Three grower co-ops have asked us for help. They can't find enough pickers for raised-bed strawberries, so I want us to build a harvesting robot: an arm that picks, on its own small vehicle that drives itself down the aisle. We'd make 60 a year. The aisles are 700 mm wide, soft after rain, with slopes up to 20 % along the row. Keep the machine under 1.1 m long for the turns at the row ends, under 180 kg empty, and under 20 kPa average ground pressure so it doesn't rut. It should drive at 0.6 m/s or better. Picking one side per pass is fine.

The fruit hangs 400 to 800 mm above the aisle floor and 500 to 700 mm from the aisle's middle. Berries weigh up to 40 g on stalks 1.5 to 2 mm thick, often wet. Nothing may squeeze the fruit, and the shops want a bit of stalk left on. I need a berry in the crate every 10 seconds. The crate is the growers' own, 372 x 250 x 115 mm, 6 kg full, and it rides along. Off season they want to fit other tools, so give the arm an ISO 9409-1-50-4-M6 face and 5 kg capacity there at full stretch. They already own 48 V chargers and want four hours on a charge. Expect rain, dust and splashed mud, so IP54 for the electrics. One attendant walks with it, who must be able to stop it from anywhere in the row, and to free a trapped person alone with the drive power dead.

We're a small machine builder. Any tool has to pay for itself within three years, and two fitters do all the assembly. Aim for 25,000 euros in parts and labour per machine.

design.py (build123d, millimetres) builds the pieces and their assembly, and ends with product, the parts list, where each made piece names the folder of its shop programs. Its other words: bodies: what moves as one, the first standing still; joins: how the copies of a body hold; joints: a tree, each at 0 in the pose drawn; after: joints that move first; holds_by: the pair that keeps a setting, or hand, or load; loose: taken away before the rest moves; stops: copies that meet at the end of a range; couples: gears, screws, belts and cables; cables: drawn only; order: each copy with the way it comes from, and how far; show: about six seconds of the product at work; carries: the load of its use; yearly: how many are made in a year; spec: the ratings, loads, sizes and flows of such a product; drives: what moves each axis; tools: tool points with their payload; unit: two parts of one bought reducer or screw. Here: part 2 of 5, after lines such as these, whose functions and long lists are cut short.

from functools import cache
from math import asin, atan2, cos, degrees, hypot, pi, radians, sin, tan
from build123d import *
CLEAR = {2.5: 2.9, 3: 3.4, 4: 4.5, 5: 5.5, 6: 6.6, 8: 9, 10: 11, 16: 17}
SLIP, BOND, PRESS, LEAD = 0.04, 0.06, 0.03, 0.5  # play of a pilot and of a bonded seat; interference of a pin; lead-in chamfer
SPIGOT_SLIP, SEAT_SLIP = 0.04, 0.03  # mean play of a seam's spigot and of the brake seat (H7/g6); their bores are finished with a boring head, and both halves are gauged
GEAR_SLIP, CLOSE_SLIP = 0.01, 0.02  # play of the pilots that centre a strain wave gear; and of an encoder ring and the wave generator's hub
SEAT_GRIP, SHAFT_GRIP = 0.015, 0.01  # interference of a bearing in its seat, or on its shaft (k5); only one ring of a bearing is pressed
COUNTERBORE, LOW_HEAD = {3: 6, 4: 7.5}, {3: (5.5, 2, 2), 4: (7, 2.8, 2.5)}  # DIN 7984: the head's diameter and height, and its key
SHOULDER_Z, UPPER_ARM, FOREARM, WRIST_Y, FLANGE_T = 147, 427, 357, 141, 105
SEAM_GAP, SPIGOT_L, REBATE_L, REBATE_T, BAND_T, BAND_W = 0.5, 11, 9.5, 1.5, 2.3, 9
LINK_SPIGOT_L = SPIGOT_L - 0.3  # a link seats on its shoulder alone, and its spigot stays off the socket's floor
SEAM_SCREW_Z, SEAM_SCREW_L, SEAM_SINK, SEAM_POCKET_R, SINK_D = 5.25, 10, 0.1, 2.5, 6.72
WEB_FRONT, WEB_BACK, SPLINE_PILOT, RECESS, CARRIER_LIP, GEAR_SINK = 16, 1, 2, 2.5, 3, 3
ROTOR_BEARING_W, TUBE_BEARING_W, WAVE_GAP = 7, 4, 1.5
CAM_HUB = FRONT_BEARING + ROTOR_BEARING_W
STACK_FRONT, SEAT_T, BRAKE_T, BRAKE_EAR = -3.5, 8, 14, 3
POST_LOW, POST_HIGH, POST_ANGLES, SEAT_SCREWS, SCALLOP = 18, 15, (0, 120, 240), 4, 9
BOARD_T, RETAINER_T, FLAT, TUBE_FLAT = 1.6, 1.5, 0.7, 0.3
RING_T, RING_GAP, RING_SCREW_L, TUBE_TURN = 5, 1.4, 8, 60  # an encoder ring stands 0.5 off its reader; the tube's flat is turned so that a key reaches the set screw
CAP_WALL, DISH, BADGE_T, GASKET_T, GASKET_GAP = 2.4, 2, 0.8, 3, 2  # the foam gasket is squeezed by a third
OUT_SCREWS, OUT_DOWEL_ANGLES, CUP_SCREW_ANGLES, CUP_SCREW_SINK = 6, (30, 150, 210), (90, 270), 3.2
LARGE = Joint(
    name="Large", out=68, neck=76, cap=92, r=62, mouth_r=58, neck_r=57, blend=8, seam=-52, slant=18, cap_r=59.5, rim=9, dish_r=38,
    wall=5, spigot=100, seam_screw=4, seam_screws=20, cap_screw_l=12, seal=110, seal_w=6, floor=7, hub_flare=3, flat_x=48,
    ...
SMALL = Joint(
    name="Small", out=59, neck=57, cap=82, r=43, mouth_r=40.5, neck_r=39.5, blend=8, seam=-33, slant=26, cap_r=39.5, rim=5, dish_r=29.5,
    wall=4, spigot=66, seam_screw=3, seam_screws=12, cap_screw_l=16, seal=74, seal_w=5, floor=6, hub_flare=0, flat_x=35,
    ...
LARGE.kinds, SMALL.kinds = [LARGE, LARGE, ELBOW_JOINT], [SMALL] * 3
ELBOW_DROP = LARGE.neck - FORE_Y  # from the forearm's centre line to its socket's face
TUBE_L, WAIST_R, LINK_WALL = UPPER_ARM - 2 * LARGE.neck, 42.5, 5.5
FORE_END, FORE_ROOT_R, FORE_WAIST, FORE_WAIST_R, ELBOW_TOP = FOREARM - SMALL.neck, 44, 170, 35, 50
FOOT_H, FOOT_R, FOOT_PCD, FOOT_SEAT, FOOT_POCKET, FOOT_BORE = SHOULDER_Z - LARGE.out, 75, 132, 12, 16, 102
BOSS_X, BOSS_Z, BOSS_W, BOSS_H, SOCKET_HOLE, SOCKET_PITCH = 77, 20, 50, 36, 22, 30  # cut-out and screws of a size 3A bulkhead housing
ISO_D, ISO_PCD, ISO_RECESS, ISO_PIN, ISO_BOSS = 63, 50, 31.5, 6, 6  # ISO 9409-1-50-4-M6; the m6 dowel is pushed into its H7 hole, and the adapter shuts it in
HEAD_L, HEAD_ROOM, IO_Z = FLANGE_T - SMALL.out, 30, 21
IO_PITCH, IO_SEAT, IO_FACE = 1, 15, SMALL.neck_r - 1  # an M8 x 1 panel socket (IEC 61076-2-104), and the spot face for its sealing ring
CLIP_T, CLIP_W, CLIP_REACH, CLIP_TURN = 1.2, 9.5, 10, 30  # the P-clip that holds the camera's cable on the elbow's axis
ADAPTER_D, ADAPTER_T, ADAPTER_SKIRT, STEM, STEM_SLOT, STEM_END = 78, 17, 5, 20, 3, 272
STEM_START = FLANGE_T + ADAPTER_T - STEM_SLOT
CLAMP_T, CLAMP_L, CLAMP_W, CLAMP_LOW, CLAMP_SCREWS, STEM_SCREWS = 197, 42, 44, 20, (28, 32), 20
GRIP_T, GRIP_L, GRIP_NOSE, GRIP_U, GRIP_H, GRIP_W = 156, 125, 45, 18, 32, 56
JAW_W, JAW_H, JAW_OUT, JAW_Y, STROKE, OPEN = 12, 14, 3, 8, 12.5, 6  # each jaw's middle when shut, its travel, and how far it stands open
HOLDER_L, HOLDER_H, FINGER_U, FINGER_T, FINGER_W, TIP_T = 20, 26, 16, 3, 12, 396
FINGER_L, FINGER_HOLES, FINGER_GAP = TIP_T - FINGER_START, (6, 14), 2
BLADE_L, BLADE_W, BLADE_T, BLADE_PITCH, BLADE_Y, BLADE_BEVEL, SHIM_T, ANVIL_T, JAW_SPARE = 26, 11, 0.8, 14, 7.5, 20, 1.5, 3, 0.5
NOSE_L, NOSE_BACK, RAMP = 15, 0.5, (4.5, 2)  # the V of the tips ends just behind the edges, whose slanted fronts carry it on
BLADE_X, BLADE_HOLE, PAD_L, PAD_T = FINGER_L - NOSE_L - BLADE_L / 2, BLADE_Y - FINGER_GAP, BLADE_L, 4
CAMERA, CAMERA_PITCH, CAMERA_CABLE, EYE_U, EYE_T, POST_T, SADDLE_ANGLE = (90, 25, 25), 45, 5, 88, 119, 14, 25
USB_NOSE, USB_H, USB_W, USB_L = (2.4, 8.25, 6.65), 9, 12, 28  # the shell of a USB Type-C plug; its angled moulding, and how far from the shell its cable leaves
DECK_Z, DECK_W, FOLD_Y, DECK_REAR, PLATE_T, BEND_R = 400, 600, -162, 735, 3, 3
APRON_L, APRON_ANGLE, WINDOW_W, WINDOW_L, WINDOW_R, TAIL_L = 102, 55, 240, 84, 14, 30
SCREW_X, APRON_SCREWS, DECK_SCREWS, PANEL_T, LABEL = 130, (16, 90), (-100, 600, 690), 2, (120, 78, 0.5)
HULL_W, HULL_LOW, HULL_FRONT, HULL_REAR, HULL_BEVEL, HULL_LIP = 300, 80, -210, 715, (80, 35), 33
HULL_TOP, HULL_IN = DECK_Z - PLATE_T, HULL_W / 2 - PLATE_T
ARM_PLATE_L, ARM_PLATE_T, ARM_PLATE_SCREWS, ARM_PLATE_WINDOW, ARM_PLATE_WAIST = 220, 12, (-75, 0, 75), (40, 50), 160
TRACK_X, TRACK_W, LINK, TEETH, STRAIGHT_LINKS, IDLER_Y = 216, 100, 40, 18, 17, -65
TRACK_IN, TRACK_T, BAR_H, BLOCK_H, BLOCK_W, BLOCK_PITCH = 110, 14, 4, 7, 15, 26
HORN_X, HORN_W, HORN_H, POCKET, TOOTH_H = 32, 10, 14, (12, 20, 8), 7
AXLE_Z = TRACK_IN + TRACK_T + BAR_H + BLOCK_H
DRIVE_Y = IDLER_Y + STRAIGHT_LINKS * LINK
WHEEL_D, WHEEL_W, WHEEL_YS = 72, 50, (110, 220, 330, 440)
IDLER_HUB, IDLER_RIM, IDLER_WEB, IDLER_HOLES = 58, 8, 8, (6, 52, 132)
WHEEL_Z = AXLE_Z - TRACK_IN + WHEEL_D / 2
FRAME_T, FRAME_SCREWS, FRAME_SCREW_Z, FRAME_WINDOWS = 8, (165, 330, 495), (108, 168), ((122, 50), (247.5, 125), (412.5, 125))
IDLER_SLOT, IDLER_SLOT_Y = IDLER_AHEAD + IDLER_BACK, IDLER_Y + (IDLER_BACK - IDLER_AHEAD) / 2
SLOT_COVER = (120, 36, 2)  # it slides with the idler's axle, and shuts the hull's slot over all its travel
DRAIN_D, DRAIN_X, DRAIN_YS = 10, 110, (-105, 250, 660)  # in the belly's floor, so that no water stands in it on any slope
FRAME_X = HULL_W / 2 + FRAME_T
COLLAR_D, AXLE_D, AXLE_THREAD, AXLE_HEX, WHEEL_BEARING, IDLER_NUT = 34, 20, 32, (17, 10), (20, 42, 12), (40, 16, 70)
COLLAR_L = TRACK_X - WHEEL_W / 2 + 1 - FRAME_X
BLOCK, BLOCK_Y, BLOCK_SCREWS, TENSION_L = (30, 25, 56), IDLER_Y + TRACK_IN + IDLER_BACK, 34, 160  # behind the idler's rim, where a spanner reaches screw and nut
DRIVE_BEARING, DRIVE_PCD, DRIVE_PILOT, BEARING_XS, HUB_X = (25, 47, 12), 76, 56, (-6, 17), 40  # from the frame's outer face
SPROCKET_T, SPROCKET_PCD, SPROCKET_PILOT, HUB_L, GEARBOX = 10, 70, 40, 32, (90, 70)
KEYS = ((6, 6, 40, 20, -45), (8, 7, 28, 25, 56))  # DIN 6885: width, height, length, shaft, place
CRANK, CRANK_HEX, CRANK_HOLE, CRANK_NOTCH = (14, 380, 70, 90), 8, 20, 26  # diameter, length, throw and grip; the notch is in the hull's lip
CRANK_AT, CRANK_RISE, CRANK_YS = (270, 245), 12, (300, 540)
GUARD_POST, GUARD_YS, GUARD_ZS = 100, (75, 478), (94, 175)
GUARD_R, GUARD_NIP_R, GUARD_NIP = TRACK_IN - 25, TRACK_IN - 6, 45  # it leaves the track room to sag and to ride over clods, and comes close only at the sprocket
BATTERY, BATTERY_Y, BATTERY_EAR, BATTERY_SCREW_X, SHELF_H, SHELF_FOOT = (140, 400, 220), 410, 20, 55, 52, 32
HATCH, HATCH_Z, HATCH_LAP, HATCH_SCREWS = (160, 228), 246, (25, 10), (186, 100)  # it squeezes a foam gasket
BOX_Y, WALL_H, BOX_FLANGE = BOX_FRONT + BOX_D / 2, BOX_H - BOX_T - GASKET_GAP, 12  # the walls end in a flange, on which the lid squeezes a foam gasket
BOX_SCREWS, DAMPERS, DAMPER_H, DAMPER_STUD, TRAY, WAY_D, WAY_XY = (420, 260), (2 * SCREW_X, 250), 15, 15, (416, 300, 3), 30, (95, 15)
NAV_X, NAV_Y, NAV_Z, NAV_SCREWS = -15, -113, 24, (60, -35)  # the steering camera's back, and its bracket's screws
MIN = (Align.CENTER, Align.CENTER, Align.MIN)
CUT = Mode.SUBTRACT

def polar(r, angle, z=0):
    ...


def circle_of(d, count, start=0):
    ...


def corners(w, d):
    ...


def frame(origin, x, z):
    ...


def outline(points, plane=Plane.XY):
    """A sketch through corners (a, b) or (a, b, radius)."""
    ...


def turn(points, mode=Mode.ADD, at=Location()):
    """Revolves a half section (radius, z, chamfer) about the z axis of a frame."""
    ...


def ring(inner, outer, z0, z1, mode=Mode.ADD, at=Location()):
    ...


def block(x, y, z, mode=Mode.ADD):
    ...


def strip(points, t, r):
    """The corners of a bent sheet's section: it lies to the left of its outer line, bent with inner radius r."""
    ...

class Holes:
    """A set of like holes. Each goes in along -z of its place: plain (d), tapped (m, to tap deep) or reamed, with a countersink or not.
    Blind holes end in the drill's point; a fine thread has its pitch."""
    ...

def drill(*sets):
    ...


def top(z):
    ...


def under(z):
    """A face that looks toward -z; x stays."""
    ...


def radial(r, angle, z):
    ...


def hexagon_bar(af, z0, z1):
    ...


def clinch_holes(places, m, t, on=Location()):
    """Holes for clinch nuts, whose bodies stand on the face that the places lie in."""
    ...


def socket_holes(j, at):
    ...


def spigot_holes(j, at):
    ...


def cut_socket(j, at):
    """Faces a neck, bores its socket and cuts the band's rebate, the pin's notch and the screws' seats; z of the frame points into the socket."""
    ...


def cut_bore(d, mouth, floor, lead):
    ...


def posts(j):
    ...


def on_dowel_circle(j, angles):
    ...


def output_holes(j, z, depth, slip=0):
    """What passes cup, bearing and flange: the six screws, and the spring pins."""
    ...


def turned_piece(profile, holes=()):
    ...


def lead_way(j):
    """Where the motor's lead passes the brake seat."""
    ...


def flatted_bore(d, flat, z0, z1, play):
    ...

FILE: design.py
@cache
def make_wave_generator(j):
    """Two lip seals keep the gear's grease from motor, brake and encoders: one runs on its hardened hub, the other sits in its front and runs on the cable tube."""
    _, seal, wide = j.tube_seal
    with BuildPart() as cam:
        ring(0, j.cup - 1.7, WEB_FRONT - 1, j.spline_front)
        turn([(0, CAM_HUB), (j.cam_seal[0] / 2, CAM_HUB, 0.3), (j.cam_seal[0] / 2, WEB_FRONT - 1), (0, WEB_FRONT - 1)])
        ring(j.cup - 12, j.cup - 6, j.spline_front - 1, j.spline_front, CUT)  # the thin ball bearing's cage
        flatted_bore(j.shaft - 1, FLAT, CAM_HUB, j.spline_front - wide, CLOSE_SLIP)
        cut_bore(seal, j.spline_front, j.spline_front - wide, 0.3)
    return cam.part


@cache
def make_roller_ring(j, inner):
    face = top(j.roller_front)
    screws, m, sink = (on_dowel_circle(j, CUP_SCREW_ANGLES), 3, CUP_SCREW_SINK) if inner else (circle_of(j.gear_pcd, j.gear_screws), j.gear_screw, GEAR_SINK)
    with BuildPart() as race:
        if inner:
            ring(j.roller_bore, j.roller_race, j.roller_back, j.roller_front)
            drill(*output_holes(j, j.roller_front, j.roller_w))
        else:
            ring(j.roller_race + 0.1, j.roller - GEAR_SLIP, j.roller_back, j.roller_front)
        drill(Holes(screws, j.roller_w, d=CLEAR[m], on=face), Holes(screws, sink, d=COUNTERBORE[m], on=face))
    return race.part


@cache
def make_brake(j):
    back = j.seat_back - BRAKE_T
    with BuildPart() as brake:
        ring(0, j.brake, back, j.seat_back)
        if j.brake > j.post_pcd - SCALLOP:
            with BuildSketch(Plane.XY.offset(back)):  # scallops for the posts and the motor's lead
                for x, y in [*posts(j), tuple(lead_way(j).position)[:2]]:
                    SlotCenterPoint((2 * x, 2 * y), (x, y), SCALLOP)
            extrude(amount=BRAKE_T, mode=CUT)
        with BuildSketch(Plane.XY.offset(j.seat_back)):
            for x, y in posts(j):
                SlotCenterPoint((x / 2, y / 2), (x, y), SCALLOP + 1)
        extrude(amount=-BRAKE_EAR)
        ring(0, j.shaft + 5, back, j.seat_back, CUT)
        ring(0, j.lining + 1, j.seat_back - 4.1, j.seat_back - 1.9, CUT)  # room for the friction disc
        drill(Holes(posts(j), BRAKE_EAR, d=CLEAR[3], on=under(j.seat_back - BRAKE_EAR)))
    return brake.part


@cache
def make_brake_hub(j):
    """The motor's encoder ring stops on its end."""
    z0, z1 = j.shaft_end + RING_T, j.bearing_front - ROTOR_BEARING_W - 1
    with BuildPart() as hub:
        ring(0, j.shaft + 4, z0, z1)
        ring(0, j.lining, j.seat_back - 4, j.seat_back - 2)
        flatted_bore(j.shaft - 1, FLAT, z0, z1, BOND)
    return hub.part


def ring_seat(j, on_tube):
    """Of an encoder ring: outside, shaft, flat, and where it begins."""
    return (j.output_ring, j.tube, TUBE_FLAT, j.tube_end) if on_tube else (j.motor_ring, j.shaft - 1, FLAT, j.shaft_end)


def ring_screw(j, on_tube, mouth=False):
    """The set screw stands opposite the flat, and draws the ring onto it."""
    outer, shaft, _, z = ring_seat(j, on_tube)
    return radial(outer / 2 if mouth else shaft / 2 + RING_SCREW_L, 180, z + RING_T / 2)


@cache
def make_encoder_ring(j, on_tube):
    """Its face toward the board has a nonius: tracks of 32 and 31 pole pairs, whose field has died away at the other ring's reader.
    Each reader is the one made for its ring's width of pole."""
    outer, shaft, flat, z = ring_seat(j, on_tube)
    with BuildPart() as magnet:
        ring(0, outer, z, z + RING_T)
        flatted_bore(shaft, flat, z, z + RING_T, CLOSE_SLIP)
        drill(Holes([ring_screw(j, on_tube, True)], (outer - shaft) / 2 + 1, m=3))
    return magnet.part


@cache
def make_socket(plug):
    """Soldered to the board; its pins are left out"""
    w, mouth = plug.w / 2, plug.out
    with BuildPart() as socket:
        block((mouth, mouth + plug.body), (-w, w), (0, plug.h))
        block((mouth, mouth + plug.end), (1.5 - w, w - 1.5), (0, 0.75 * plug.h))
        block((mouth, mouth + 0.7 * plug.body), (0.8 - w, w - 0.8), (0.8, plug.h - 0.8), CUT)
        block((mouth, mouth + 0.7 * plug.body), (w - 2, w - 0.8), (0.8, 1.8))  # its key
    return socket.part


@cache
def make_plug(plug):
    w, mouth = plug.w / 2, plug.out
    with BuildPart() as piece:
        block((0, mouth + 0.7 * plug.body), (0.85 - w, w - 0.85), (0.85, plug.h - 0.85))
        block((mouth, mouth + plug.body), (w - 2.05, w), (0, 1.85), CUT)
        block((0, mouth), (-w, w), (0.3, plug.h))
        block(plug.latch, (-plug.latch_w / 2, plug.latch_w / 2), (plug.h, plug.latch_h))
    return piece.part


# ================================================================ foot and links
FOOT_SEAM = under(FOOT_H)
BOSS_FACE = frame((BOSS_X, 0, BOSS_Z), (0, 1, 0), (1, 0, 0))
TUBE_SEAMS = [under(-TUBE_L / 2), top(TUBE_L / 2)]
ELBOW_SEAM = top(-ELBOW_DROP)
FORE_SEAM = frame((FORE_END, 0, 0), (0, 0, -1), (1, 0, 0))
CLIP_AT = top(ELBOW_TOP) * Rot(0, 0, CLIP_TURN)  # on the crown of the elbow's dome; the cable runs along its x
IO_AT = radial(IO_FACE, 0, IO_Z)


@cache
def foot_skin():
    with BuildPart() as skin:
        with BuildSketch(Plane.XZ):
            with BuildLine():
                Polyline((-LARGE.neck_r, FOOT_H + 4), (0, FOOT_H + 4), (0, -4), (-FOOT_R, -4), (-FOOT_R, FOOT_SEAT))
                Spline((-FOOT_R, FOOT_SEAT), (-64, 28), (-LARGE.neck_r, 60), tangents=((0, 1), (0, 1)), tangent_scalars=(0.7, 1))
                Line((-LARGE.neck_r, 60), (-LARGE.neck_r, FOOT_H + 4))
            make_face()
        revolve(axis=Axis.Z)
        with BuildSketch(Plane.YZ):
            with Locations((0, BOSS_Z)):
                Ellipse(BOSS_W / 2, BOSS_H / 2)
        extrude(amount=BOSS_X + 4)
        fillet(skin.edges(Select.NEW).filter_by(GeomType.BSPLINE), 2.5)
    return skin.part


def foot_room():
    shoulder = LARGE.spigot / 2 - 4
    return [(0, -30), (FOOT_BORE / 2, -30), (FOOT_BORE / 2, FOOT_H - SPIGOT_L - 10), (shoulder, FOOT_H - SPIGOT_L - 3), (shoulder, FOOT_H + 30), (0, FOOT_H + 30)]


def foot_holes():
    return [Holes(circle_of(FOOT_PCD, 4, 45), FOOT_SEAT + 0.5, d=CLEAR[8], on=top(FOOT_SEAT)), Holes([(0, 0)], 30, d=SOCKET_HOLE, on=BOSS_FACE),
            Holes([(x * SOCKET_PITCH / 2, 0) for x in (-1, 1)], 11, m=3, tap=9, on=BOSS_FACE)]


def make_foot():
    with BuildPart() as foot:
        add(foot_skin())
        turn(foot_room(), CUT)
        split(bisect_by=Plane.XY, keep=Keep.TOP)
        split(bisect_by=Plane.YZ.offset(BOSS_X), keep=Keep.BOTTOM)
        cut_socket(LARGE, FOOT_SEAM)
        with BuildSketch(Plane.XY.offset(FOOT_SEAT)):
            with PolarLocations(FOOT_PCD / 2 + FOOT_POCKET / 2, 4, 45):
                SlotCenterToCenter(FOOT_POCKET, FOOT_POCKET)
        extrude(amount=FOOT_H, mode=CUT)
        drill(*foot_holes(), socket_holes(LARGE, FOOT_SEAM))
    return foot.part


def waisted(r_end, r_waist, half):
    """Points of the upper arm's outline, from band to band."""
    return [(r_end, -half), (r_waist + 0.52 * (r_end - r_waist), -0.6 * half), (r_waist, 0), (r_waist + 0.52 * (r_end - r_waist), 0.6 * half), (r_end, half)]


def upper_arm_body(room):
    """The waisted tube with its spigots, a little longer than the link; or the room inside it."""
    half, r = TUBE_L / 2, LARGE.neck_r
    curve = waisted(r - LINK_WALL - 3, WAIST_R - LINK_WALL, half - 16) if room else waisted(r, WAIST_R, half)
    end = [(LARGE.spigot / 2 - 7, -6), (LARGE.spigot / 2 - 7, 40), (0, 40)] if room else [(r, SPIGOT_L + 4), (0, SPIGOT_L + 4)]
    with BuildPart() as body:
        with BuildSketch(Plane.XZ) as section:
            with BuildLine():
                Spline(*curve)
                Polyline(curve[-1], *[(x, half + z) for x, z in end], *[(x, -half - z) for x, z in end[::-1]], curve[0])
            make_face()
            if room:
                fillet(section.vertices().group_by(Axis.X)[-1], 8)
        revolve(axis=Axis.Z)
    return body.part


def cut_spigot(j, at):
    r = (j.spigot - SPIGOT_SLIP) / 2
    turn([(0, LINK_SPIGOT_L), (r, LINK_SPIGOT_L, 0.8), (r, 0.1), (j.neck_r + 4, 0.1), (j.neck_r + 4, SPIGOT_L + 8), (0, SPIGOT_L + 8)], CUT, at)
    ring(2 * r, 2 * j.neck_r + 8, 0, 0.1, CUT, at)


def make_upper_arm():
    with BuildPart() as arm:
        add(upper_arm_body(False))
        add(upper_arm_body(True), mode=CUT)
        for seam in TUBE_SEAMS:
            cut_spigot(LARGE, seam)
            drill(*spigot_holes(LARGE, seam))
    return arm.part


def forearm_body(wall):
    """The elbow's dome and the waisted tube; with a wall, the room inside them."""
    r, low = LARGE.neck_r - wall, -ELBOW_DROP - 4
    with BuildPart() as body:
        with BuildSketch(Plane.XZ):
            with BuildLine():
                Polyline((0, ELBOW_TOP - wall), (0, low), (-r, low))
                Bezier((-r, low), (-r, -20), (-r, 10), (-r, ELBOW_TOP - wall), (-r, ELBOW_TOP - wall), (0, ELBOW_TOP - wall))
            make_face()
        revolve(axis=Axis.Z)
        with BuildSketch(Plane.XZ):
            with BuildLine():
                Polyline((FORE_END + 4, SMALL.neck_r + 0.2 - wall), (FORE_END + 4, 0), (15, 0), (15, FORE_ROOT_R - 2 - wall))
                ThreePointArc((15, FORE_ROOT_R - 2 - wall), (FORE_WAIST, FORE_WAIST_R - wall), (FORE_END + 4, SMALL.neck_r + 0.2 - wall))
            make_face()
        revolve(axis=Axis.X)
        if not wall:
            fillet(body.edges(Select.NEW).filter_by(GeomType.BSPLINE), 4)
    return body.part


@cache
def forearm_room():
    shoulder, bore = LARGE.spigot / 2 - 4, SMALL.spigot / 2 - 7
    with BuildPart() as room:
        add(forearm_body(LINK_WALL))
        turn([(shoulder, -10), (LARGE.r, -10), (LARGE.r, SPIGOT_L + 3), (shoulder, SPIGOT_L + 3)], CUT, ELBOW_SEAM)
        turn([(bore, 10), (SMALL.r, 10), (SMALL.r, -22), (bore, -6)], CUT, FORE_SEAM)
        ledges = [e for e in room.edges(Select.LAST).filter_by(GeomType.CIRCLE) if e.radius > bore + 1]
        ledges += [e for e in room.edges().filter_by(GeomType.CIRCLE) if e.radius > shoulder + 1 and abs(e.arc_center.Z - SPIGOT_L - 3 + ELBOW_DROP) < 1e-3]
        fillet(ledges, 3)
        ring(0, 2 * shoulder, -30, 0, at=ELBOW_SEAM)
        ring(0, 2 * bore, 0, SPIGOT_L + 30, at=FORE_SEAM)
    return room.part


def forearm_holes():
    return [socket_holes(LARGE, ELBOW_SEAM), *spigot_holes(SMALL, FORE_SEAM), Holes([(0, CLIP_REACH)], LINK_WALL + 1, m=4, on=CLIP_AT)]


def make_forearm():
    with BuildPart() as arm:
        add(forearm_body(0))
        ring(0, SMALL.spigot, 0, SPIGOT_L + 4, at=FORE_SEAM)
        add(forearm_room(), mode=CUT)
        cut_socket(LARGE, ELBOW_SEAM)
        cut_spigot(SMALL, FORE_SEAM)
        drill(*forearm_holes())
    return arm.part


def head_profile():
    j, r = SMALL, SMALL.spigot / 2
    return [(r, 0, LEAD), (j.rebate_r, 0), (j.rebate_r, REBATE_L), (j.neck_r, REBATE_L), (j.neck_r, HEAD_L - ISO_BOSS, 1), (ISO_D / 2, HEAD_L - ISO_BOSS), (ISO_D / 2, HEAD_L, LEAD),
            (ISO_RECESS / 2, HEAD_L, LEAD), (ISO_RECESS / 2, HEAD_L - ISO_BOSS), (0, HEAD_L - ISO_BOSS), (0, HEAD_ROOM), (r - 3, HEAD_ROOM), (r - 3, SPIGOT_L), (r, SPIGOT_L)]


def head_holes():
    return [Holes(circle_of(ISO_PCD, 4, 45), 12.5, m=6, tap=10, on=top(HEAD_L)), Holes([(ISO_PCD / 2, 0)], 8, d=ISO_PIN, ream=True, blind=True, on=top(HEAD_L)),
            Holes([IO_AT], 10, m=8, pitch=IO_PITCH), socket_holes(SMALL, Location())]


def make_tool_flange():
    with BuildPart() as head:
        turn(head_profile())
        cut_socket(SMALL, Location())
        ring(0, IO_SEAT, 0, 2, CUT, IO_AT)
        drill(*head_holes())
    return head.part


def make_arm_socket():  # heavy-duty bulkhead connector, size 3A
    with BuildPart() as socket:
        with BuildSketch():
            RectangleRounded(SOCKET_PITCH + 10, 28, 4)
        extrude(amount=3)
        block((-11.5, 11.5), (-11.5, 11.5), (3, 24))
        ring(0, SOCKET_HOLE - 2, -10, 0)
        drill(Holes([(x * SOCKET_PITCH / 2, 0) for x in (-1, 1)], 3, d=CLEAR[3], on=top(3)))
    return socket.part


def make_arm_plug():  # its hood, with the locking lever and the cable gland
    with BuildPart() as hood:
        with BuildSketch(Plane.XY.offset(14)):
            RectangleRounded(29, 29, 4)
        extrude(amount=48)
        with BuildSketch(Plane.XY.offset(62)):
            RectangleRounded(29, 29, 4)
        with BuildSketch(Plane.XY.offset(76)):
            RectangleRounded(24, 24, 8)
        loft()
        hexagon_bar(23, 76, 92)
        turn([(0, 92), (10.5, 92), (10.5, 97, 3), (0, 97)])
        block((-16.5, 16.5), (-4, 16.5), (20, 28))
        block((-11.5, 11.5), (-11.5, 11.5), (14, 24), CUT)
    return hood.part


def make_tool_plug():  # M8 socket with its angled plug; a sealing ring lies in the back of its hexagon
    with BuildPart() as plug:
        ring(0, 8, -9, 0)
        hexagon_bar(11, 0, 3)
        ring(0, 9.5, 3, 16)
        with BuildSketch(Plane.XY.offset(16)):
            with Locations((2, 0)):
                RectangleRounded(15, 11, 3)
        extrude(amount=14)
    return plug.part


def make_tie(r, cable):
    """A cable tie round a link and the camera's cable, which lies toward +x."""
    with BuildPart() as tie:
        for grow, mode in ((1.2, Mode.ADD), (0, CUT)):
            with BuildSketch() as loop:
                big, small = r + grow, cable / 2 + 0.3 + grow
                c = (big - small) / (r + cable / 2 + 0.3)
                s = (1 - c * c) ** 0.5
                far = r + cable / 2 + 0.3
                with BuildLine():
                    ThreePointArc((big * c, big * s), (-big, 0), (big * c, -big * s))
                    ThreePointArc((far + small * c, small * s), (far + small, 0), (far + small * c, -small * s))
                    for y in (-1, 1):
                        Line((big * c, y * big * s), (far + small * c, y * small * s))
                make_face()
            extrude(loop.sketch, 2.4, both=True, mode=mode)
        block((-r - 7, -r - 0.6), (-3.5, 3.5), (-4, 4))
    return tie.part


def make_clip():
    r = CAMERA_CABLE / 2 + CLIP_T
    with BuildPart() as clip:
        with BuildSketch(Plane.YZ):
            add(outline([(0, 0), (CLIP_REACH + CLIP_W / 2, 0), (CLIP_REACH + CLIP_W / 2, 2 * CLIP_T), (0, 2 * CLIP_T)]))
            with Locations((0, r)):
                Circle(r)
                Circle(CAMERA_CABLE / 2, mode=CUT)
        extrude(amount=CLIP_W / 2, both=True)
        drill(Holes([(0, CLIP_REACH)], 2 * CLIP_T, d=CLEAR[4], on=top(2 * CLIP_T)))
    return clip.part


COUPLER_L, COUPLER_TAIL, COUPLER_BEND, COUPLER_LEAN = 64, 5, 18, 30
COUPLER_FOOT = Pos(COUPLER_BEND, 0, COUPLER_TAIL) * Rot(0, COUPLER_LEAN, 0) * Pos(-COUPLER_BEND, 0, 0)


def make_coupler():  # the camera cable's repeater, with the tail by which it is tied on
    with BuildPart() as coupler:
        ring(0, CAMERA_CABLE + 0.6, -COUPLER_TAIL, COUPLER_TAIL)
        with BuildSketch(Plane.XY.offset(COUPLER_TAIL)):
            Circle(CAMERA_CABLE / 2 + 0.3)
        revolve(axis=Axis((COUPLER_BEND, 0, COUPLER_TAIL), (0, 1, 0)), revolution_arc=COUPLER_LEAN)
        turn([(0, 0), (4, 0), (5, 5), (11, 13), (11, COUPLER_L - 10), (5, COUPLER_L - 4), (4, COUPLER_L), (0, COUPLER_L)], at=COUPLER_FOOT)
    return coupler.part


# ================================================================ picking tool: x is u, z is t
SADDLE_Z = EYE_T - POST_T / 2
GRIP_FRONT, GRIP_MID = GRIP_T + GRIP_L, GRIP_U + GRIP_H / 2
JAW_HOLES = [(-4, 0), (4, 0)]


def adapter_profile():
    r, skirt = ADAPTER_D / 2, (ISO_D + 0.1) / 2
    return [(skirt, -ADAPTER_SKIRT, LEAD), (r, -ADAPTER_SKIRT, LEAD), (r, ADAPTER_T, 1), (CLEAR[8] / 2, ADAPTER_T), (CLEAR[8] / 2, 0), (skirt, 0)]


def adapter_holes():
    bolts = circle_of(ISO_PCD, 4, 45)
    return [Holes(bolts, ADAPTER_T + 0.5, d=CLEAR[6], on=top(ADAPTER_T)), Holes(bolts, ADAPTER_T - 8, d=11, on=top(ADAPTER_T)),
            Holes([(-ISO_PCD / 2, 0)], 6.5, d=ISO_PIN + 0.1, blind=True, on=under(0)),
            Holes([radial(ADAPTER_D / 2, a, SADDLE_Z - FLANGE_T) for a in (-SADDLE_ANGLE, SADDLE_ANGLE)], 10.5, m=4, tap=8.5)]


def make_tool_adapter():
    with BuildPart() as adapter:
        turn(adapter_profile())
        block((-STEM / 2 - 0.1, STEM / 2 + 0.1), (-ADAPTER_D, ADAPTER_D), (ADAPTER_T - STEM_SLOT, ADAPTER_T), CUT)
        drill(*adapter_holes())
    return adapter.part


def stem_holes():
    return [Holes([(0, 0)], 22, m=8, tap=18.5, on=under(0)),
            Holes([radial(STEM / 2, 180, CLAMP_T - STEM_START + s * STEM_SCREWS / 2) for s in (-1, 1)], 14.5, m=5, tap=12)]


def make_tool_stem():
    with BuildPart() as stem:
        Box(STEM, STEM, STEM_END - STEM_START, align=MIN)
        drill(*stem_holes())
    return stem.part


def grip_screws(u):
    return [frame((u, y, CLAMP_T + t), (0, 0, 1), (-1, 0, 0)) for t, y in corners(*CLAMP_SCREWS)]


def stem_screws():
    return [radial(CLAMP_LOW, 180, CLAMP_T + s * STEM_SCREWS / 2) for s in (-1, 1)]


def make_stem_clamp():
    with BuildPart() as clamp:
        extrude(outline([(-CLAMP_LOW, -CLAMP_W / 2, 2), (GRIP_U, -CLAMP_W / 2, 2), (GRIP_U, CLAMP_W / 2, 2), (-CLAMP_LOW, CLAMP_W / 2, 2)]), CLAMP_L / 2, both=True)
        block((-STEM / 2, STEM / 2 + 0.5), (-STEM / 2 - 0.25, STEM / 2 + 0.25), (-CLAMP_L, CLAMP_L), CUT)
        drill(Holes(grip_screws(-CLAMP_LOW), CLAMP_LOW + GRIP_U, d=CLEAR[4], on=top(-CLAMP_T)), Holes(stem_screws(), CLAMP_LOW - STEM / 2, d=CLEAR[5], on=top(-CLAMP_T)))
    return clamp.part


def saddle_screws():
    return [radial(ADAPTER_D / 2 + 5, a, SADDLE_Z) for a in (-SADDLE_ANGLE, SADDLE_ANGLE)]


def eye_screws():
    return [Pos(EYE_U, s * CAMERA_PITCH / 2, 0) * under(EYE_T - 12) for s in (-1, 1)]


def make_camera_post():
    r, bar = ADAPTER_D / 2, CAMERA_PITCH / 2 + 6
    with BuildPart() as post:
        with BuildSketch():
            Circle(r + 6)
            add(outline([(0, 0), tuple(polar(2 * r, -SADDLE_ANGLE - 9))[:2], tuple(polar(2 * r, SADDLE_ANGLE + 9))[:2]]), mode=Mode.INTERSECT)
            add(outline([(r, -9), (EYE_U - 8, -9, 3), (EYE_U - 8, -bar, 4), (EYE_U + 8, -bar, 4), (EYE_U + 8, bar, 4), (EYE_U - 8, bar, 4), (EYE_U - 8, 9, 3), (r, 9)]))
            Circle(r, mode=CUT)
        extrude(amount=-POST_T)
        drill(Holes(saddle_screws(), 7, d=CLEAR[4], on=top(-EYE_T)), Holes([p * top(3) for p in saddle_screws()], 3, d=8.5, on=top(-EYE_T)),
              Holes(eye_screws(), 12, d=CLEAR[3], on=top(-EYE_T)), Holes([p * top(2) for p in eye_screws()], 2, d=6.5, on=top(-EYE_T)))
    return post.part


USB_AT = frame((0, -CAMERA[0] / 2, CAMERA[2] / 2), (1, 0, 0), (0, -1, 0))


def usb_shell(at, mode):
    with BuildSketch() as shell:
        SlotOverall(USB_NOSE[1], USB_NOSE[0], rotation=90)
    extrude(at * shell.sketch, -USB_NOSE[2], mode=mode)


def make_camera_plug(angle):
    """Its cable leaves at that angle from x."""
    tail = Rot(0, 0, angle) * frame((0, 0, USB_H / 2), (0, 1, 0), (1, 0, 0))
    with BuildPart() as plug:
        with BuildSketch():
            with Locations(polar(USB_W / 4, angle)):
                RectangleRounded(1.5 * USB_W, USB_W, 4, rotation=angle)
        extrude(amount=USB_H)
        fillet(plug.faces().sort_by(Axis.Z)[-1].edges(), 1.5)
        turn([(0, USB_W / 2), (USB_H / 2 - 0.5, USB_W / 2), (USB_H / 2 - 0.5, USB_W + 2), (CAMERA_CABLE / 2 + 0.5, USB_L), (0, USB_L)], at=tail)
        usb_shell(Location(), Mode.ADD)
    return plug.part


@cache
def make_camera(glass):
    """A stereo depth camera that looks along z; its length lies along y."""
    long, high, deep = CAMERA
    with BuildPart() as camera:
        if not glass:
            with BuildSketch():
                SlotOverall(long, high, rotation=90)
            extrude(amount=deep)
            fillet(camera.faces().sort_by(Axis.Z)[0].edges(), 3)
            drill(Holes([(0, s * CAMERA_PITCH / 2) for s in (-1, 1)], 5.5, m=3, on=under(0)))
            usb_shell(USB_AT, CUT)
        with BuildSketch(Plane.XY.offset(deep - 1.5)):
            SlotOverall(long - 5, high - 5, rotation=90)
        extrude(amount=1.5, mode=Mode.ADD if glass else CUT)
        if glass:
            for y, d in ((-31, 9), (-17, 8), (4, 11), (32, 8)):  # colour lens, stereo pair and projector
                ring(0, d, deep - 0.6, deep, CUT, Pos(0, y))
    return camera.part


@cache
def make_gripper(nose):
    z0, z1 = (-GRIP_NOSE, 0) if nose else (-GRIP_L, -GRIP_NOSE)
    with BuildPart() as gripper:
        with BuildSketch(Plane.XY.offset(z0)):
            RectangleRounded(GRIP_H, GRIP_W, 3)
        extrude(amount=z1 - z0)
        if nose:
            for s in (-1, 1):  # a guide for each jaw, whose outer end stops it
                ys = (s * (JAW_Y - JAW_W / 2 - JAW_SPARE), s * (JAW_Y + JAW_W / 2 + STROKE))
                block((-JAW_H / 2 - 0.05, JAW_H / 2 + 0.05), ys, (-8.5, 0), CUT)
                block((-9.05, 9.05), ys, (-8.05, -4.95), CUT)
            block((-5, 5), (-GRIP_W / 2 + 1, GRIP_W / 2 - 1), (-13, -8.3), CUT)
        else:
            drill(Holes(grip_screws(-GRIP_H / 2), 9, m=4, on=top(-GRIP_FRONT)))
    return gripper.part


def make_jaw():
    with BuildPart() as jaw:
        block((-JAW_H / 2, JAW_H / 2), (-JAW_W / 2, JAW_W / 2), (-8, JAW_OUT))
        block((-9, 9), (-JAW_W / 2, JAW_W / 2), (-8, -5))
        block((0.75, 4.75), (-JAW_W / 2, JAW_W / 2), (-8.5, -8))
        block((0.75, 4.75), (-26, JAW_W / 2), (-12.5, -8.5))  # its rack
        drill(Holes(JAW_HOLES, 7, m=3, on=top(JAW_OUT)))
    return jaw.part


HOLDER_LOW = FINGER_U + FINGER_T - GRIP_MID


def holder_holes():
    return [Holes(JAW_HOLES, HOLDER_L + 0.5, d=CLEAR[3], on=top(HOLDER_L)), Holes([radial(-HOLDER_LOW, 180, 1 + t) for t in FINGER_HOLES], 7.3, m=3, tap=5.8)]


def make_finger_holder():
    with BuildPart() as holder:
        block((HOLDER_LOW, HOLDER_LOW + HOLDER_H), (-JAW_W / 2, JAW_W / 2), (0, HOLDER_L))
        drill(*holder_holes())
    return holder.part


def finger_holes(hand):
    """The two fingers share a blank, and are countersunk from opposite faces: the screws' cones take the grip's moment."""
    places = [Pos(x, FINGER_W / 2) * (top(FINGER_T) if hand > 0 else under(0)) for x in FINGER_HOLES]
    return [Holes(places, FINGER_T + 0.5, d=CLEAR[3], sink=SINK_D), Holes([(BLADE_X + s * BLADE_PITCH / 2, BLADE_HOLE) for s in (-1, 1)], FINGER_T + 0.5, m=2.5, on=top(FINGER_T))]


def finger_blank():
    """The inner edge of its root lies on y = 0. The pad lies in a recess behind the nose; the two noses form a V that leads the stalk in."""
    heel, recess, nose = FINGER_L - NOSE_L, PAD_T - FINGER_GAP, NOSE_BACK - FINGER_GAP
    return outline([(0, 0, 1), (HOLDER_L + 2, 0, 20), (50, recess, 20), (heel, recess), (heel, nose, 0.5), (heel + 1.5, nose, 1), (FINGER_L, 6, 1), (FINGER_L, 9, 1), (50, 9, 20),
                    (HOLDER_L + 2, FINGER_W, 20), (0, FINGER_W, 1)])


def make_finger(hand):
    with BuildPart() as finger:
        extrude(finger_blank(), FINGER_T)
        drill(*finger_holes(hand))
    return finger.part


def blade_blank():
    """Also the anvil's. The edge lies on y = 0, and the front toward -x."""
    with BuildSketch() as blank:
        add(outline([(-BLADE_L / 2, RAMP[1]), (RAMP[0] - BLADE_L / 2, 0), (BLADE_L / 2, 0), (BLADE_L / 2, BLADE_W, 1), (-BLADE_L / 2, BLADE_W, 1)]))
        with Locations(*[(s * BLADE_PITCH / 2, BLADE_Y) for s in (-1, 1)]):
            Circle(CLEAR[2.5] / 2, mode=CUT)
    return blank.sketch


def make_blade():
    """Its screws are tightened with the jaws shut until the pads just meet, and its edge laid all along the anvil."""
    with BuildPart() as blade:
        extrude(blade_blank(), BLADE_T)
        extrude(outline([(0, 0), (2 * BLADE_T / tan(radians(BLADE_BEVEL)), 2 * BLADE_T), (0, 2 * BLADE_T)], Plane.YZ), BLADE_L, both=True, mode=CUT)
    return blade.part


def make_anvil():
    with BuildPart() as anvil:
        extrude(blade_blank(), ANVIL_T)
    return anvil.part


def make_blade_shim():  # lifts the blade's edge to the middle of the anvil
    with BuildPart() as shim:
        with BuildSketch():
            RectangleRounded(BLADE_L, 7, 1)
            with GridLocations(BLADE_PITCH, 0, 2, 1):
                Circle(CLEAR[2.5] / 2, mode=CUT)
        extrude(amount=SHIM_T)
    return shim.part


def make_pad():  # solid EPDM, 40 Shore A
    with BuildPart() as pad:
        extrude(outline([(-PAD_L / 2, 0), (PAD_L / 2 - RAMP[0], 0), (PAD_L / 2, RAMP[1]), (PAD_L / 2, PAD_T), (-PAD_L / 2, PAD_T)]), FINGER_T)
    return pad.part


# ================================================================ hull and deck
DOWN_APRON = Vector(0, -cos(radians(APRON_ANGLE)), -sin(radians(APRON_ANGLE)))
OFF_APRON = Vector(0, -sin(radians(APRON_ANGLE)), cos(radians(APRON_ANGLE)))
APRON = frame((0, FOLD_Y, DECK_Z), (1, 0, 0), OFF_APRON)  # its y runs up the slope
FRAME_BOLTS = [(y, z) for y in FRAME_SCREWS for z in FRAME_SCREW_Z]
BLOCK_BOLTS = [(BLOCK_Y, AXLE_Z + s * BLOCK_SCREWS / 2) for s in (-1, 1)]

DRIVE_BOLTS = [(DRIVE_Y + y, AXLE_Z + z) for y, z in circle_of(DRIVE_PCD, 4, 45)]
APRON_BOLTS = [(s * SCREW_X, -d) for s in (-1, 1) for d in APRON_SCREWS]
DECK_BOLTS = [(s * SCREW_X, y) for s in (-1, 1) for y in DECK_SCREWS]
CRANK_WAYS = [(s * (HULL_IN - GEARBOX[1] / 2), DRIVE_Y) for s in (-1, 1)]  # above the gearmotors' shafts
CRANK_BOLTS = [(CRANK_AT[0], y) for y in CRANK_YS]
DAMPER_BOLTS = [(x, BOX_Y + y) for x, y in corners(*DAMPERS)]
BOX_BOLTS = [(x, BOX_Y + y) for x, y in corners(*BOX_SCREWS)]
NAV_BOLTS = [(NAV_X + s * NAV_SCREWS[0] / 2, NAV_Y + NAV_SCREWS[1]) for s in (-1, 1)]
GUARD_BOLTS = [(y, z) for y in GUARD_YS for z in GUARD_ZS]
SHELF_L = BATTERY[1] + 2 * (BATTERY_EAR + 10)
SHELF_BOLTS = corners(2 * BATTERY_SCREW_X, SHELF_L + 2 * (SHELF_FOOT - 11))
HATCH_AT = frame((0, HULL_REAR, HATCH_Z), (-1, 0, 0), (0, 1, 0))  # its y is up
HATCH_BOLTS = [(s * HATCH_SCREWS[0] / 2, k * HATCH_SCREWS[1]) for s in (-1, 1) for k in (-1, 0, 1)]


def on_apron(down, under_it):
    return tuple(Vector(0, FOLD_Y, DECK_Z) + DOWN_APRON * down - OFF_APRON * under_it)[1:]


def hull_bottom():
    nose, tail = HULL_BEVEL
    return [(HULL_FRONT, HULL_LOW + nose), (HULL_FRONT + nose, HULL_LOW), (HULL_REAR - tail, HULL_LOW), (HULL_REAR, HULL_LOW + tail)]


def side_holes(s):
    """For the nuts under the lips of a hull side: deck, apron and dampers; s is 1 if the lips point toward +x."""
    x, low = s * (HULL_W / 2 - SCREW_X), under(HULL_TOP - PLATE_T)
    places = [Pos(x, y) * low for y in DECK_SCREWS[1:]] + [APRON * Pos(x, -d) * under(-2 * PLATE_T - PANEL_T) for d in APRON_SCREWS]
    return {5: clinch_holes(places, 5, PLATE_T), 6: clinch_holes([Pos(x, y) * low for _, y in DAMPER_BOLTS[:2]], 6, PLATE_T)}


def make_hull_side(s):
    back, inset, tab = BEND_R + PLATE_T, PLATE_T + PANEL_T, ARM_PLATE_L / 2 + 3
    edge, start = HULL_TOP - back, on_apron(0, inset + back)
    slope = tan(radians(APRON_ANGLE))
    with BuildPart() as side:
        with BuildSketch(Plane.YZ):
            add(outline([(HULL_FRONT, start[1] - (start[0] - HULL_FRONT) * slope), *[(*p, back) for p in hull_bottom()], (HULL_REAR, edge), (tab + 4, edge), (tab + 4, edge - 3), (tab, edge - 3),
                         (tab, HULL_TOP), (-tab, HULL_TOP), (-tab, edge), (start[0] - (start[1] - edge) / slope, edge)]))
            for spots, d in ((FRAME_BOLTS + BLOCK_BOLTS + DRIVE_BOLTS, CLEAR[8]), ([(DRIVE_Y, AXLE_Z)], DRIVE_PILOT + 1), (GUARD_BOLTS + [(y, HULL_TOP - ARM_PLATE_T / 2) for y in ARM_PLATE_SCREWS], CLEAR[6])):
                with Locations(*spots):
                    Circle(d / 2, mode=CUT)
            with Locations((IDLER_SLOT_Y, AXLE_Z)):
                SlotCenterToCenter(IDLER_SLOT, CLEAR[16], mode=CUT)
        extrude(amount=PLATE_T)
        lip = strip([(HULL_LIP, 0), (0, 0), (0, -back - 2)], PLATE_T, BEND_R)
        extrude(outline(lip, Plane((0, HULL_REAR - 5, HULL_TOP), (1, 0, 0), (0, -1, 0))), HULL_REAR - 5 - tab - 4, dir=(0, -1, 0))
        extrude(outline(lip, Plane((0, *on_apron(8, inset)), (1, 0, 0), DOWN_APRON)), 89, dir=DOWN_APRON)
        if s < 0:
            mirror(about=Plane.YZ, mode=Mode.REPLACE)
        drill(*side_holes(s).values(), Holes([(s * (PLATE_T + GEARBOX[1] / 2), DRIVE_Y, HULL_TOP)], PLATE_T, d=CRANK_NOTCH))
    return side.part


def hatch_holes():
    return clinch_holes([Pos(*p) * under(-PLATE_T) for p in HATCH_BOLTS], 5, PLATE_T, HATCH_AT)


def make_hull_belly():
    with BuildPart() as belly:
        line = [(HULL_FRONT, on_apron(APRON_L, 0)[1] - 7), *hull_bottom(), (HULL_REAR, HULL_TOP - 1)]
        extrude(outline(strip(line, PLATE_T, BEND_R), Plane.YZ), HULL_IN, both=True)
        with BuildSketch(Plane(HATCH_AT)):
            RectangleRounded(*HATCH, 6)
        extrude(amount=-PLATE_T, mode=CUT)
        drill(Holes([(x, BATTERY_Y + y) for x, y in SHELF_BOLTS], PLATE_T, d=CLEAR[6], on=top(HULL_LOW + PLATE_T)), hatch_holes(),
              Holes([(s * DRAIN_X, y) for s in (-1, 1) for y in DRAIN_YS], PLATE_T, d=DRAIN_D, on=top(HULL_LOW + PLATE_T)))
    return belly.part


def hatch_blank():
    with BuildSketch() as blank:
        RectangleRounded(HATCH[0] + 2 * HATCH_LAP[0], HATCH[1] + 2 * HATCH_LAP[1], 8)
        with Locations(*HATCH_BOLTS):
            Circle(CLEAR[5] / 2, mode=CUT)
    return blank.sketch


def make_hatch():
    with BuildPart() as hatch:
        extrude(hatch_blank(), PANEL_T)
    return hatch.part


def make_hatch_gasket():  # closed-cell EPDM with an adhesive back
    with BuildPart() as gasket:
        with BuildSketch():
            add(hatch_blank())
            RectangleRounded(HATCH[0] + 2, HATCH[1] + 2, 7, mode=CUT)
        extrude(amount=GASKET_T)
    return gasket.part


def arm_plate_screws(x):
    return [frame((s * x, y, HULL_TOP - ARM_PLATE_T / 2), (0, 0, 1), (s, 0, 0)) for s in (-1, 1) for y in ARM_PLATE_SCREWS]


def arm_plate_holes():
    through = ARM_PLATE_T + 0.5
    return [Holes(circle_of(FOOT_PCD, 4, 45), through, m=8), Holes(DECK_BOLTS[:: len(DECK_SCREWS)], through, m=5), Holes(arm_plate_screws(HULL_IN), 18, m=6, tap=15, on=top(-HULL_TOP))]


def arm_plate_blank():
    with BuildSketch() as blank:
        RectangleRounded(2 * HULL_IN, ARM_PLATE_L, 3)
        Circle(30, mode=CUT)
        with Locations(*corners(HULL_IN + FOOT_R - 15, ARM_PLATE_SCREWS[-1])):
            RectangleRounded(*ARM_PLATE_WINDOW, 12, mode=CUT)
        with Locations((0, ARM_PLATE_L / 2), (0, -ARM_PLATE_L / 2)):
            RectangleRounded(2 * FOOT_R + 30, ARM_PLATE_L - ARM_PLATE_WAIST, 20, mode=CUT)
    return blank.sketch


def make_arm_plate():
    with BuildPart() as plate:
        extrude(arm_plate_blank(), -ARM_PLATE_T)
        drill(*arm_plate_holes())
    return plate.part


def deck_holes():
    return {m: clinch_holes([Pos(*p) * under(-PLATE_T) for p in bolts], m, PLATE_T) for m, bolts in ((6, BOX_BOLTS), (4, NAV_BOLTS + CRANK_BOLTS))}


def make_deck():
    """It overhangs the hull all round, and is bedded on the lips of its sides in sealant."""
    hem, apron = on_apron(APRON_L, 0), top(-DECK_Z) * APRON
    with BuildPart() as deck:
        extrude(outline(strip([(DECK_REAR, -TAIL_L), (DECK_REAR, 0), (FOLD_Y, 0), (hem[0], hem[1] - DECK_Z)], PLATE_T, BEND_R), Plane.YZ), DECK_W / 2, both=True)
        w, low, high = WINDOW_W / 2, -APRON_L - 1, WINDOW_L - APRON_L
        extrude(outline([(-w, low), (w, low), (w, high, WINDOW_R), (-w, high, WINDOW_R)], Plane(apron)), PLATE_T, both=True, mode=CUT)
        drill(Holes(APRON_BOLTS, PLATE_T, d=CLEAR[5], on=apron), Holes(DECK_BOLTS, PLATE_T, d=CLEAR[5]), Holes(DAMPER_BOLTS, PLATE_T, d=CLEAR[6]),
              Holes(circle_of(FOOT_PCD, 4, 45), PLATE_T, d=CLEAR[8]), Holes([(WAY_XY[0], BOX_Y + WAY_XY[1])], PLATE_T, d=WAY_D), Holes(CRANK_WAYS, PLATE_T, d=CRANK_HOLE), *deck_holes().values())
    return deck.part


def make_front_panel():
    with BuildPart() as panel:
        with BuildSketch():
            add(outline([(x * HULL_W / 2, y, 3) for x, y in ((-1, -APRON_L), (1, -APRON_L), (1, -6), (-1, -6))]))
            with Locations(*APRON_BOLTS):
                Circle(CLEAR[5] / 2, mode=CUT)
        extrude(amount=PANEL_T)
    return panel.part


def make_name_plate():
    with BuildPart() as plate:
        with BuildSketch():
            RectangleRounded(*LABEL[:2], 2)
        extrude(amount=LABEL[2])
    return plate.part


def nav_screws():
    return [frame((s * CAMERA_PITCH / 2, 4, NAV_Z), (1, 0, 0), (0, 1, 0)) for s in (-1, 1)]


def make_camera_foot():
    w, front = CAMERA[0] / 2, NAV_SCREWS[1] - 9
    with BuildPart() as foot:
        extrude(outline([(-w, front, 5), (-w / 2, front, 8), (0, front + 12, 20), (w / 2, front, 8), (w, front, 5), (w - 12, 4), (12 - w, 4)]), 4)
        extrude(outline([(-30, 0), (30, 0), (30, NAV_Z + 8, 6), (-30, NAV_Z + 8, 6)], Plane.XZ), 4, dir=(0, 1, 0))
        block((-12, 12), (-18, 0), (4, NAV_Z - CAMERA[1] / 2))
        drill(Holes([(s * NAV_SCREWS[0] / 2, NAV_SCREWS[1]) for s in (-1, 1)], 4, d=CLEAR[4], on=top(4)), Holes(nav_screws(), 4, d=CLEAR[3]))
    return foot.part


# ================================================================ running gear: z runs outward from the track frame's face
WHEEL_IN = COLLAR_L - 1
JOURNAL_END = WHEEL_IN + WHEEL_W + 3
AXLE_END = JOURNAL_END + AXLE_HEX[1]
CLIP_GROOVE = (19, WHEEL_IN + WHEEL_W - 1, 1.3)  # DIN 471 20: diameter, place, width
HUB_END, SPROCKET_Z = HUB_X + HUB_L, TRACK_X - SPROCKET_T / 2 - FRAME_X
GEARBOX_FACE = -FRAME_T - PLATE_T


def frame_holes():
    return [Holes(FRAME_BOLTS, FRAME_T + 0.5, m=8, on=top(FRAME_T)), Holes(GUARD_BOLTS, FRAME_T + 0.5, m=6, on=top(FRAME_T))]


def frame_blank():
    low, high, first, last = WHEEL_Z - 21, AXLE_Z + 52, WHEEL_YS[0] - 35, WHEEL_YS[-1] + 35
    with BuildSketch() as blank:
        add(outline([(IDLER_Y - 40, AXLE_Z - 35, 20), (first - 60, AXLE_Z - 35, 20), (first, low, 20), (last, low, 20), (last + 50, AXLE_Z - 52, 20), (DRIVE_Y + 52, AXLE_Z - 52, 30),
                     (DRIVE_Y + 52, high, 30), (first - 60, high, 20), (IDLER_Y - 40, AXLE_Z + 35, 20)]))
        for spots, d in ((BLOCK_BOLTS + DRIVE_BOLTS, CLEAR[8]), ([(DRIVE_Y, AXLE_Z)], DRIVE_PILOT + 0.3), ([(y, WHEEL_Z) for y in WHEEL_YS], 16.4)):
            with Locations(*spots):
                Circle(d / 2, mode=CUT)
        with Locations((IDLER_SLOT_Y, AXLE_Z)):
            SlotCenterToCenter(IDLER_SLOT, 16.4, mode=CUT)
        for y, long in FRAME_WINDOWS:
            with Locations((y, AXLE_Z)):
                RectangleRounded(long, 56, 20, mode=CUT)
    return blank.sketch


def make_track_frame():
    with BuildPart() as plate:
        extrude(frame_blank(), FRAME_T)
        drill(*frame_holes())
    return plate.part


def make_track_guard():  # shuts the side of the track's loop, where it runs onto sprocket and wheels
    with BuildPart() as guard:
        with BuildSketch():
            SlotCenterPoint(((IDLER_Y + DRIVE_Y) / 2, AXLE_Z), (DRIVE_Y, AXLE_Z), 2 * GUARD_R)
            with Locations((DRIVE_Y, AXLE_Z)):
                Circle(GUARD_NIP_R)
                add(outline([(0, -GUARD_NIP_R), (0, GUARD_NIP_R), (-GUARD_NIP, GUARD_NIP_R, 40), (-3 * GUARD_NIP, GUARD_R - 5), (-3 * GUARD_NIP, 5 - GUARD_R), (-GUARD_NIP, -GUARD_NIP_R, 40)]))
            with Locations(*GUARD_BOLTS):
                Circle(CLEAR[6] / 2, mode=CUT)
        extrude(amount=PLATE_T)
    return guard.part


def axle_profile():
    return [(0, -AXLE_THREAD), (8, -AXLE_THREAD, 1.5), (8, 0), (COLLAR_D / 2, 0, LEAD), (COLLAR_D / 2, COLLAR_L - 4, LEAD), (13, COLLAR_L - 4), (13, COLLAR_L, 0.3),
            (AXLE_D / 2, COLLAR_L), (AXLE_D / 2, AXLE_END, 0.8), (0, AXLE_END)]


AXLE_GROOVES = [CLIP_GROOVE, (13, -4, 4)]  # the second is the thread's relief


def make_axle():
    with BuildPart() as axle:
        turn(axle_profile())
        for d, z, w in AXLE_GROOVES:
            ring(d, AXLE_D + 1, z, z + w, CUT)
        with BuildSketch(Plane.XY.offset(JOURNAL_END)):  # a hexagon, by which it is tightened from outside
            Circle(AXLE_D)
            RegularPolygon(AXLE_HEX[0] / 2, 6, major_radius=False, mode=CUT)
        extrude(amount=AXLE_HEX[1], mode=CUT)
    return axle.part


IDLER_NUT_FOOT = AXLE_Z - HULL_LOW - PLATE_T - 0.5


def idler_nut_holes():
    return [Holes([(0, 0)], IDLER_NUT[1] + 0.5, m=16, on=top(IDLER_NUT[1]))]


def make_idler_nut():  # slides inside the hull, whose floor keeps it from turning
    wide, thick, long = IDLER_NUT
    with BuildPart() as nut:
        block((-IDLER_NUT_FOOT, long - IDLER_NUT_FOOT), (-wide / 2, wide / 2), (0, thick))
        drill(*idler_nut_holes())
    return nut.part


def make_slot_cover():  # under the idler's nut; its foot keeps it level
    (long, high, thick), foot = SLOT_COVER, IDLER_NUT[0] / 2
    half = [(-IDLER_NUT_FOOT, foot, 2), (-high / 2, foot, 3), (-high / 2, long / 2, 3), (high / 2, long / 2, 3)]
    with BuildPart() as cover:
        extrude(outline(half + [(x, -y, r) for x, y, r in half[::-1]]), thick, dir=(0, 0, 1))
        drill(Holes([(0, 0)], thick, d=CLEAR[16], on=top(thick)))
    return cover.part


def wheel_profile(d):
    seat, deep = (WHEEL_BEARING[1] - SEAT_GRIP) / 2, WHEEL_BEARING[2] + 1
    return [(seat, 0, LEAD), (d / 2, 0, 2), (d / 2, WHEEL_W, 2), (seat, WHEEL_W, LEAD), (seat, WHEEL_W - deep), (seat - 3, WHEEL_W - deep), (seat - 3, deep), (seat, deep)]


def idler_holes():
    count, d, pcd = IDLER_HOLES
    return [Holes(circle_of(pcd, count), WHEEL_W + 0.5, d=d, on=top(WHEEL_W))]


def make_road_wheel():
    return turned_piece(wheel_profile(WHEEL_D))


def make_idler():
    with BuildPart() as idler:
        turn(wheel_profile(2 * TRACK_IN))
        for z in (0, (WHEEL_W + IDLER_WEB) / 2):
            ring(IDLER_HUB, 2 * (TRACK_IN - IDLER_RIM), z, z + (WHEEL_W - IDLER_WEB) / 2, CUT)
        drill(*idler_holes())
    return idler.part


def block_holes():
    return [Holes([(s * BLOCK_SCREWS / 2, 0) for s in (-1, 1)], BLOCK[0] + 0.5, m=8, on=under(0)), Holes([radial(BLOCK[1] / 2, 90, BLOCK[0] / 2)], BLOCK[1] + 0.5, m=10)]


def make_tension_block():
    with BuildPart() as piece:
        Box(BLOCK[2], BLOCK[1], BLOCK[0], align=MIN)
        drill(*block_holes())
    return piece.part


def drive_housing_profile():
    seat, pilot, end = (DRIVE_BEARING[1] - SEAT_GRIP) / 2, DRIVE_PILOT / 2, HUB_X - 3
    return [(seat, -FRAME_T, LEAD), (pilot, -FRAME_T, LEAD), (pilot, 0), (DRIVE_PCD / 2 + 9, 0, LEAD), (DRIVE_PCD / 2 + 9, 8, LEAD), (pilot + 1, 8), (pilot + 1, end, 1), (seat, end, LEAD),
            (seat, BEARING_XS[1]), (seat - 3, BEARING_XS[1]), (seat - 3, BEARING_XS[0] + DRIVE_BEARING[2]), (seat, BEARING_XS[0] + DRIVE_BEARING[2])]


def drive_housing_holes():
    return [Holes(circle_of(DRIVE_PCD, 4, 45), 8.5, d=CLEAR[8], on=top(8))]


def make_drive_housing():
    return turned_piece(drive_housing_profile(), drive_housing_holes())


def drive_shaft_profile():
    r, stub, end, collar = DRIVE_BEARING[0] / 2, (KEYS[0][3] - SLIP) / 2, GEARBOX_FACE - GEARBOX[1] + 2, BEARING_XS[0]
    return [(0, end), (stub, end, 0.8), (stub, collar - 4), (r + 3, collar - 4, LEAD), (r + 3, collar, 0.3), (r, collar), (r, HUB_END - 0.5, 0.8), (0, HUB_END - 0.5)]


def drive_shaft_holes():
    return [Holes([(0, 0)], 22, m=8, tap=19, on=top(HUB_END - 0.5))]


def key_frame(key):
    w, h, _, shaft, z = key
    return radial(shaft / 2 - (h + 1) / 2, 0, z)


def make_key(key):  # DIN 6885 A
    with BuildPart() as piece:
        with BuildSketch():
            SlotOverall(key[2], key[0])
        extrude(amount=key[1])
    return piece.part


def make_drive_shaft():
    with BuildPart() as shaft:
        turn(drive_shaft_profile())
        add([key_frame(key) * make_key(key) for key in KEYS], mode=CUT)
        drill(*drive_shaft_holes())
    return shaft.part


def spacer_profile():
    bore, long = DRIVE_BEARING[0] / 2 + 0.03, HUB_X - BEARING_XS[1] - DRIVE_BEARING[2]
    return [(bore, 0, 0.3), (15, 0, 0.3), (15, long, 0.3), (bore, long, 0.3)]


def make_spacer():  # between the bearings, and under the seal's lip
    return turned_piece(spacer_profile())


def hub_profile():
    bore, pilot = DRIVE_BEARING[0] / 2 + 0.015, SPROCKET_PILOT / 2
    return [(bore, HUB_X, LEAD), (SPROCKET_PCD / 2 + 9, HUB_X, LEAD), (SPROCKET_PCD / 2 + 9, SPROCKET_Z, LEAD), (pilot, SPROCKET_Z), (pilot, HUB_END, 1), (bore, HUB_END, LEAD)]


def hub_holes():
    return [Holes(circle_of(SPROCKET_PCD, 6, 30), SPROCKET_Z - HUB_X + 0.5, m=8, on=top(SPROCKET_Z))]


def keyway(key):
    """Width, and depth from the axis, of the keyway in a hub."""
    return key[0] + SLIP, key[3] / 2 + (key[1] - 1) / 2 + 0.3


def make_sprocket_hub():
    w, reach = keyway(KEYS[1])
    with BuildPart() as hub:
        turn(hub_profile())
        block((0, reach), (-w / 2, w / 2), (HUB_X, HUB_END), CUT)
        drill(*hub_holes())
    return hub.part


def make_sprocket():
    with BuildPart() as sprocket:
        with BuildSketch():
            Circle(TRACK_IN)
            with PolarLocations(0, TEETH):
                add(outline([(TRACK_IN - 3, -9.5), (TRACK_IN + TOOTH_H, -4.5, 2), (TRACK_IN + TOOTH_H, 4.5, 2), (TRACK_IN - 3, 9.5)]))
            Circle(SPROCKET_PILOT / 2 + 0.15, mode=CUT)
            for count, d, pcd, start in ((6, CLEAR[8], SPROCKET_PCD, 30), (6, 46, 146, 0)):
                with Locations(*circle_of(pcd, count, start)):
                    Circle(d / 2, mode=CUT)
        extrude(amount=SPROCKET_T)
    return sprocket.part


def link_frames():
    """One frame for each link of a track, on the line between the wheels' centres; z looks outward."""
    span, half = STRAIGHT_LINKS * LINK, TEETH // 2
    spots = [(span - k * LINK, 0) for k in range(STRAIGHT_LINKS)] + [(0, k * 180 / half) for k in range(half)]
    spots += [(k * LINK, 180) for k in range(STRAIGHT_LINKS)] + [(span, 180 + k * 180 / half) for k in range(half)]
    return [Pos(0, y, 0) * Rot(a, 0, 0) for y, a in spots]


def make_track():
    span, back, tip = STRAIGHT_LINKS * LINK, TRACK_IN + TRACK_T, AXLE_Z
    with BuildPart() as lug:
        extrude(outline([(-13, back - 3), (13, back - 3), (10, back + BAR_H), (-10, back + BAR_H)], Plane.YZ), TRACK_W / 2 - 1, both=True)
        for k in range(4):
            extrude(outline([(-9, back + BAR_H), (9, back + BAR_H), (7, tip), (-7, tip)], Plane.YZ.offset((k - 1.5) * BLOCK_PITCH)), BLOCK_W / 2, both=True)
    with BuildPart() as horn:
        extrude(outline([(-10, TRACK_IN + 3), (-4, TRACK_IN - HORN_H), (4, TRACK_IN - HORN_H), (10, TRACK_IN + 3)], Plane.YZ), HORN_W / 2, both=True)
    with BuildPart() as pocket:
        block((-POCKET[0] / 2, POCKET[0] / 2), (-POCKET[1] / 2, POCKET[1] / 2), (TRACK_IN - 3, TRACK_IN + POCKET[2]))
    with BuildPart() as track:
        with BuildSketch(Plane.YZ):
            with Locations((span / 2, 0)):
                SlotCenterToCenter(span, 2 * back)
                SlotCenterToCenter(span, 2 * TRACK_IN, mode=CUT)
        extrude(amount=TRACK_W / 2, both=True)
        add([at * part for at in link_frames() for part in (lug.part, Pos(-HORN_X, 0) * horn.part, Pos(HORN_X, 0) * horn.part)])
        add([at * pocket.part for at in link_frames()], mode=CUT)
    return track.part
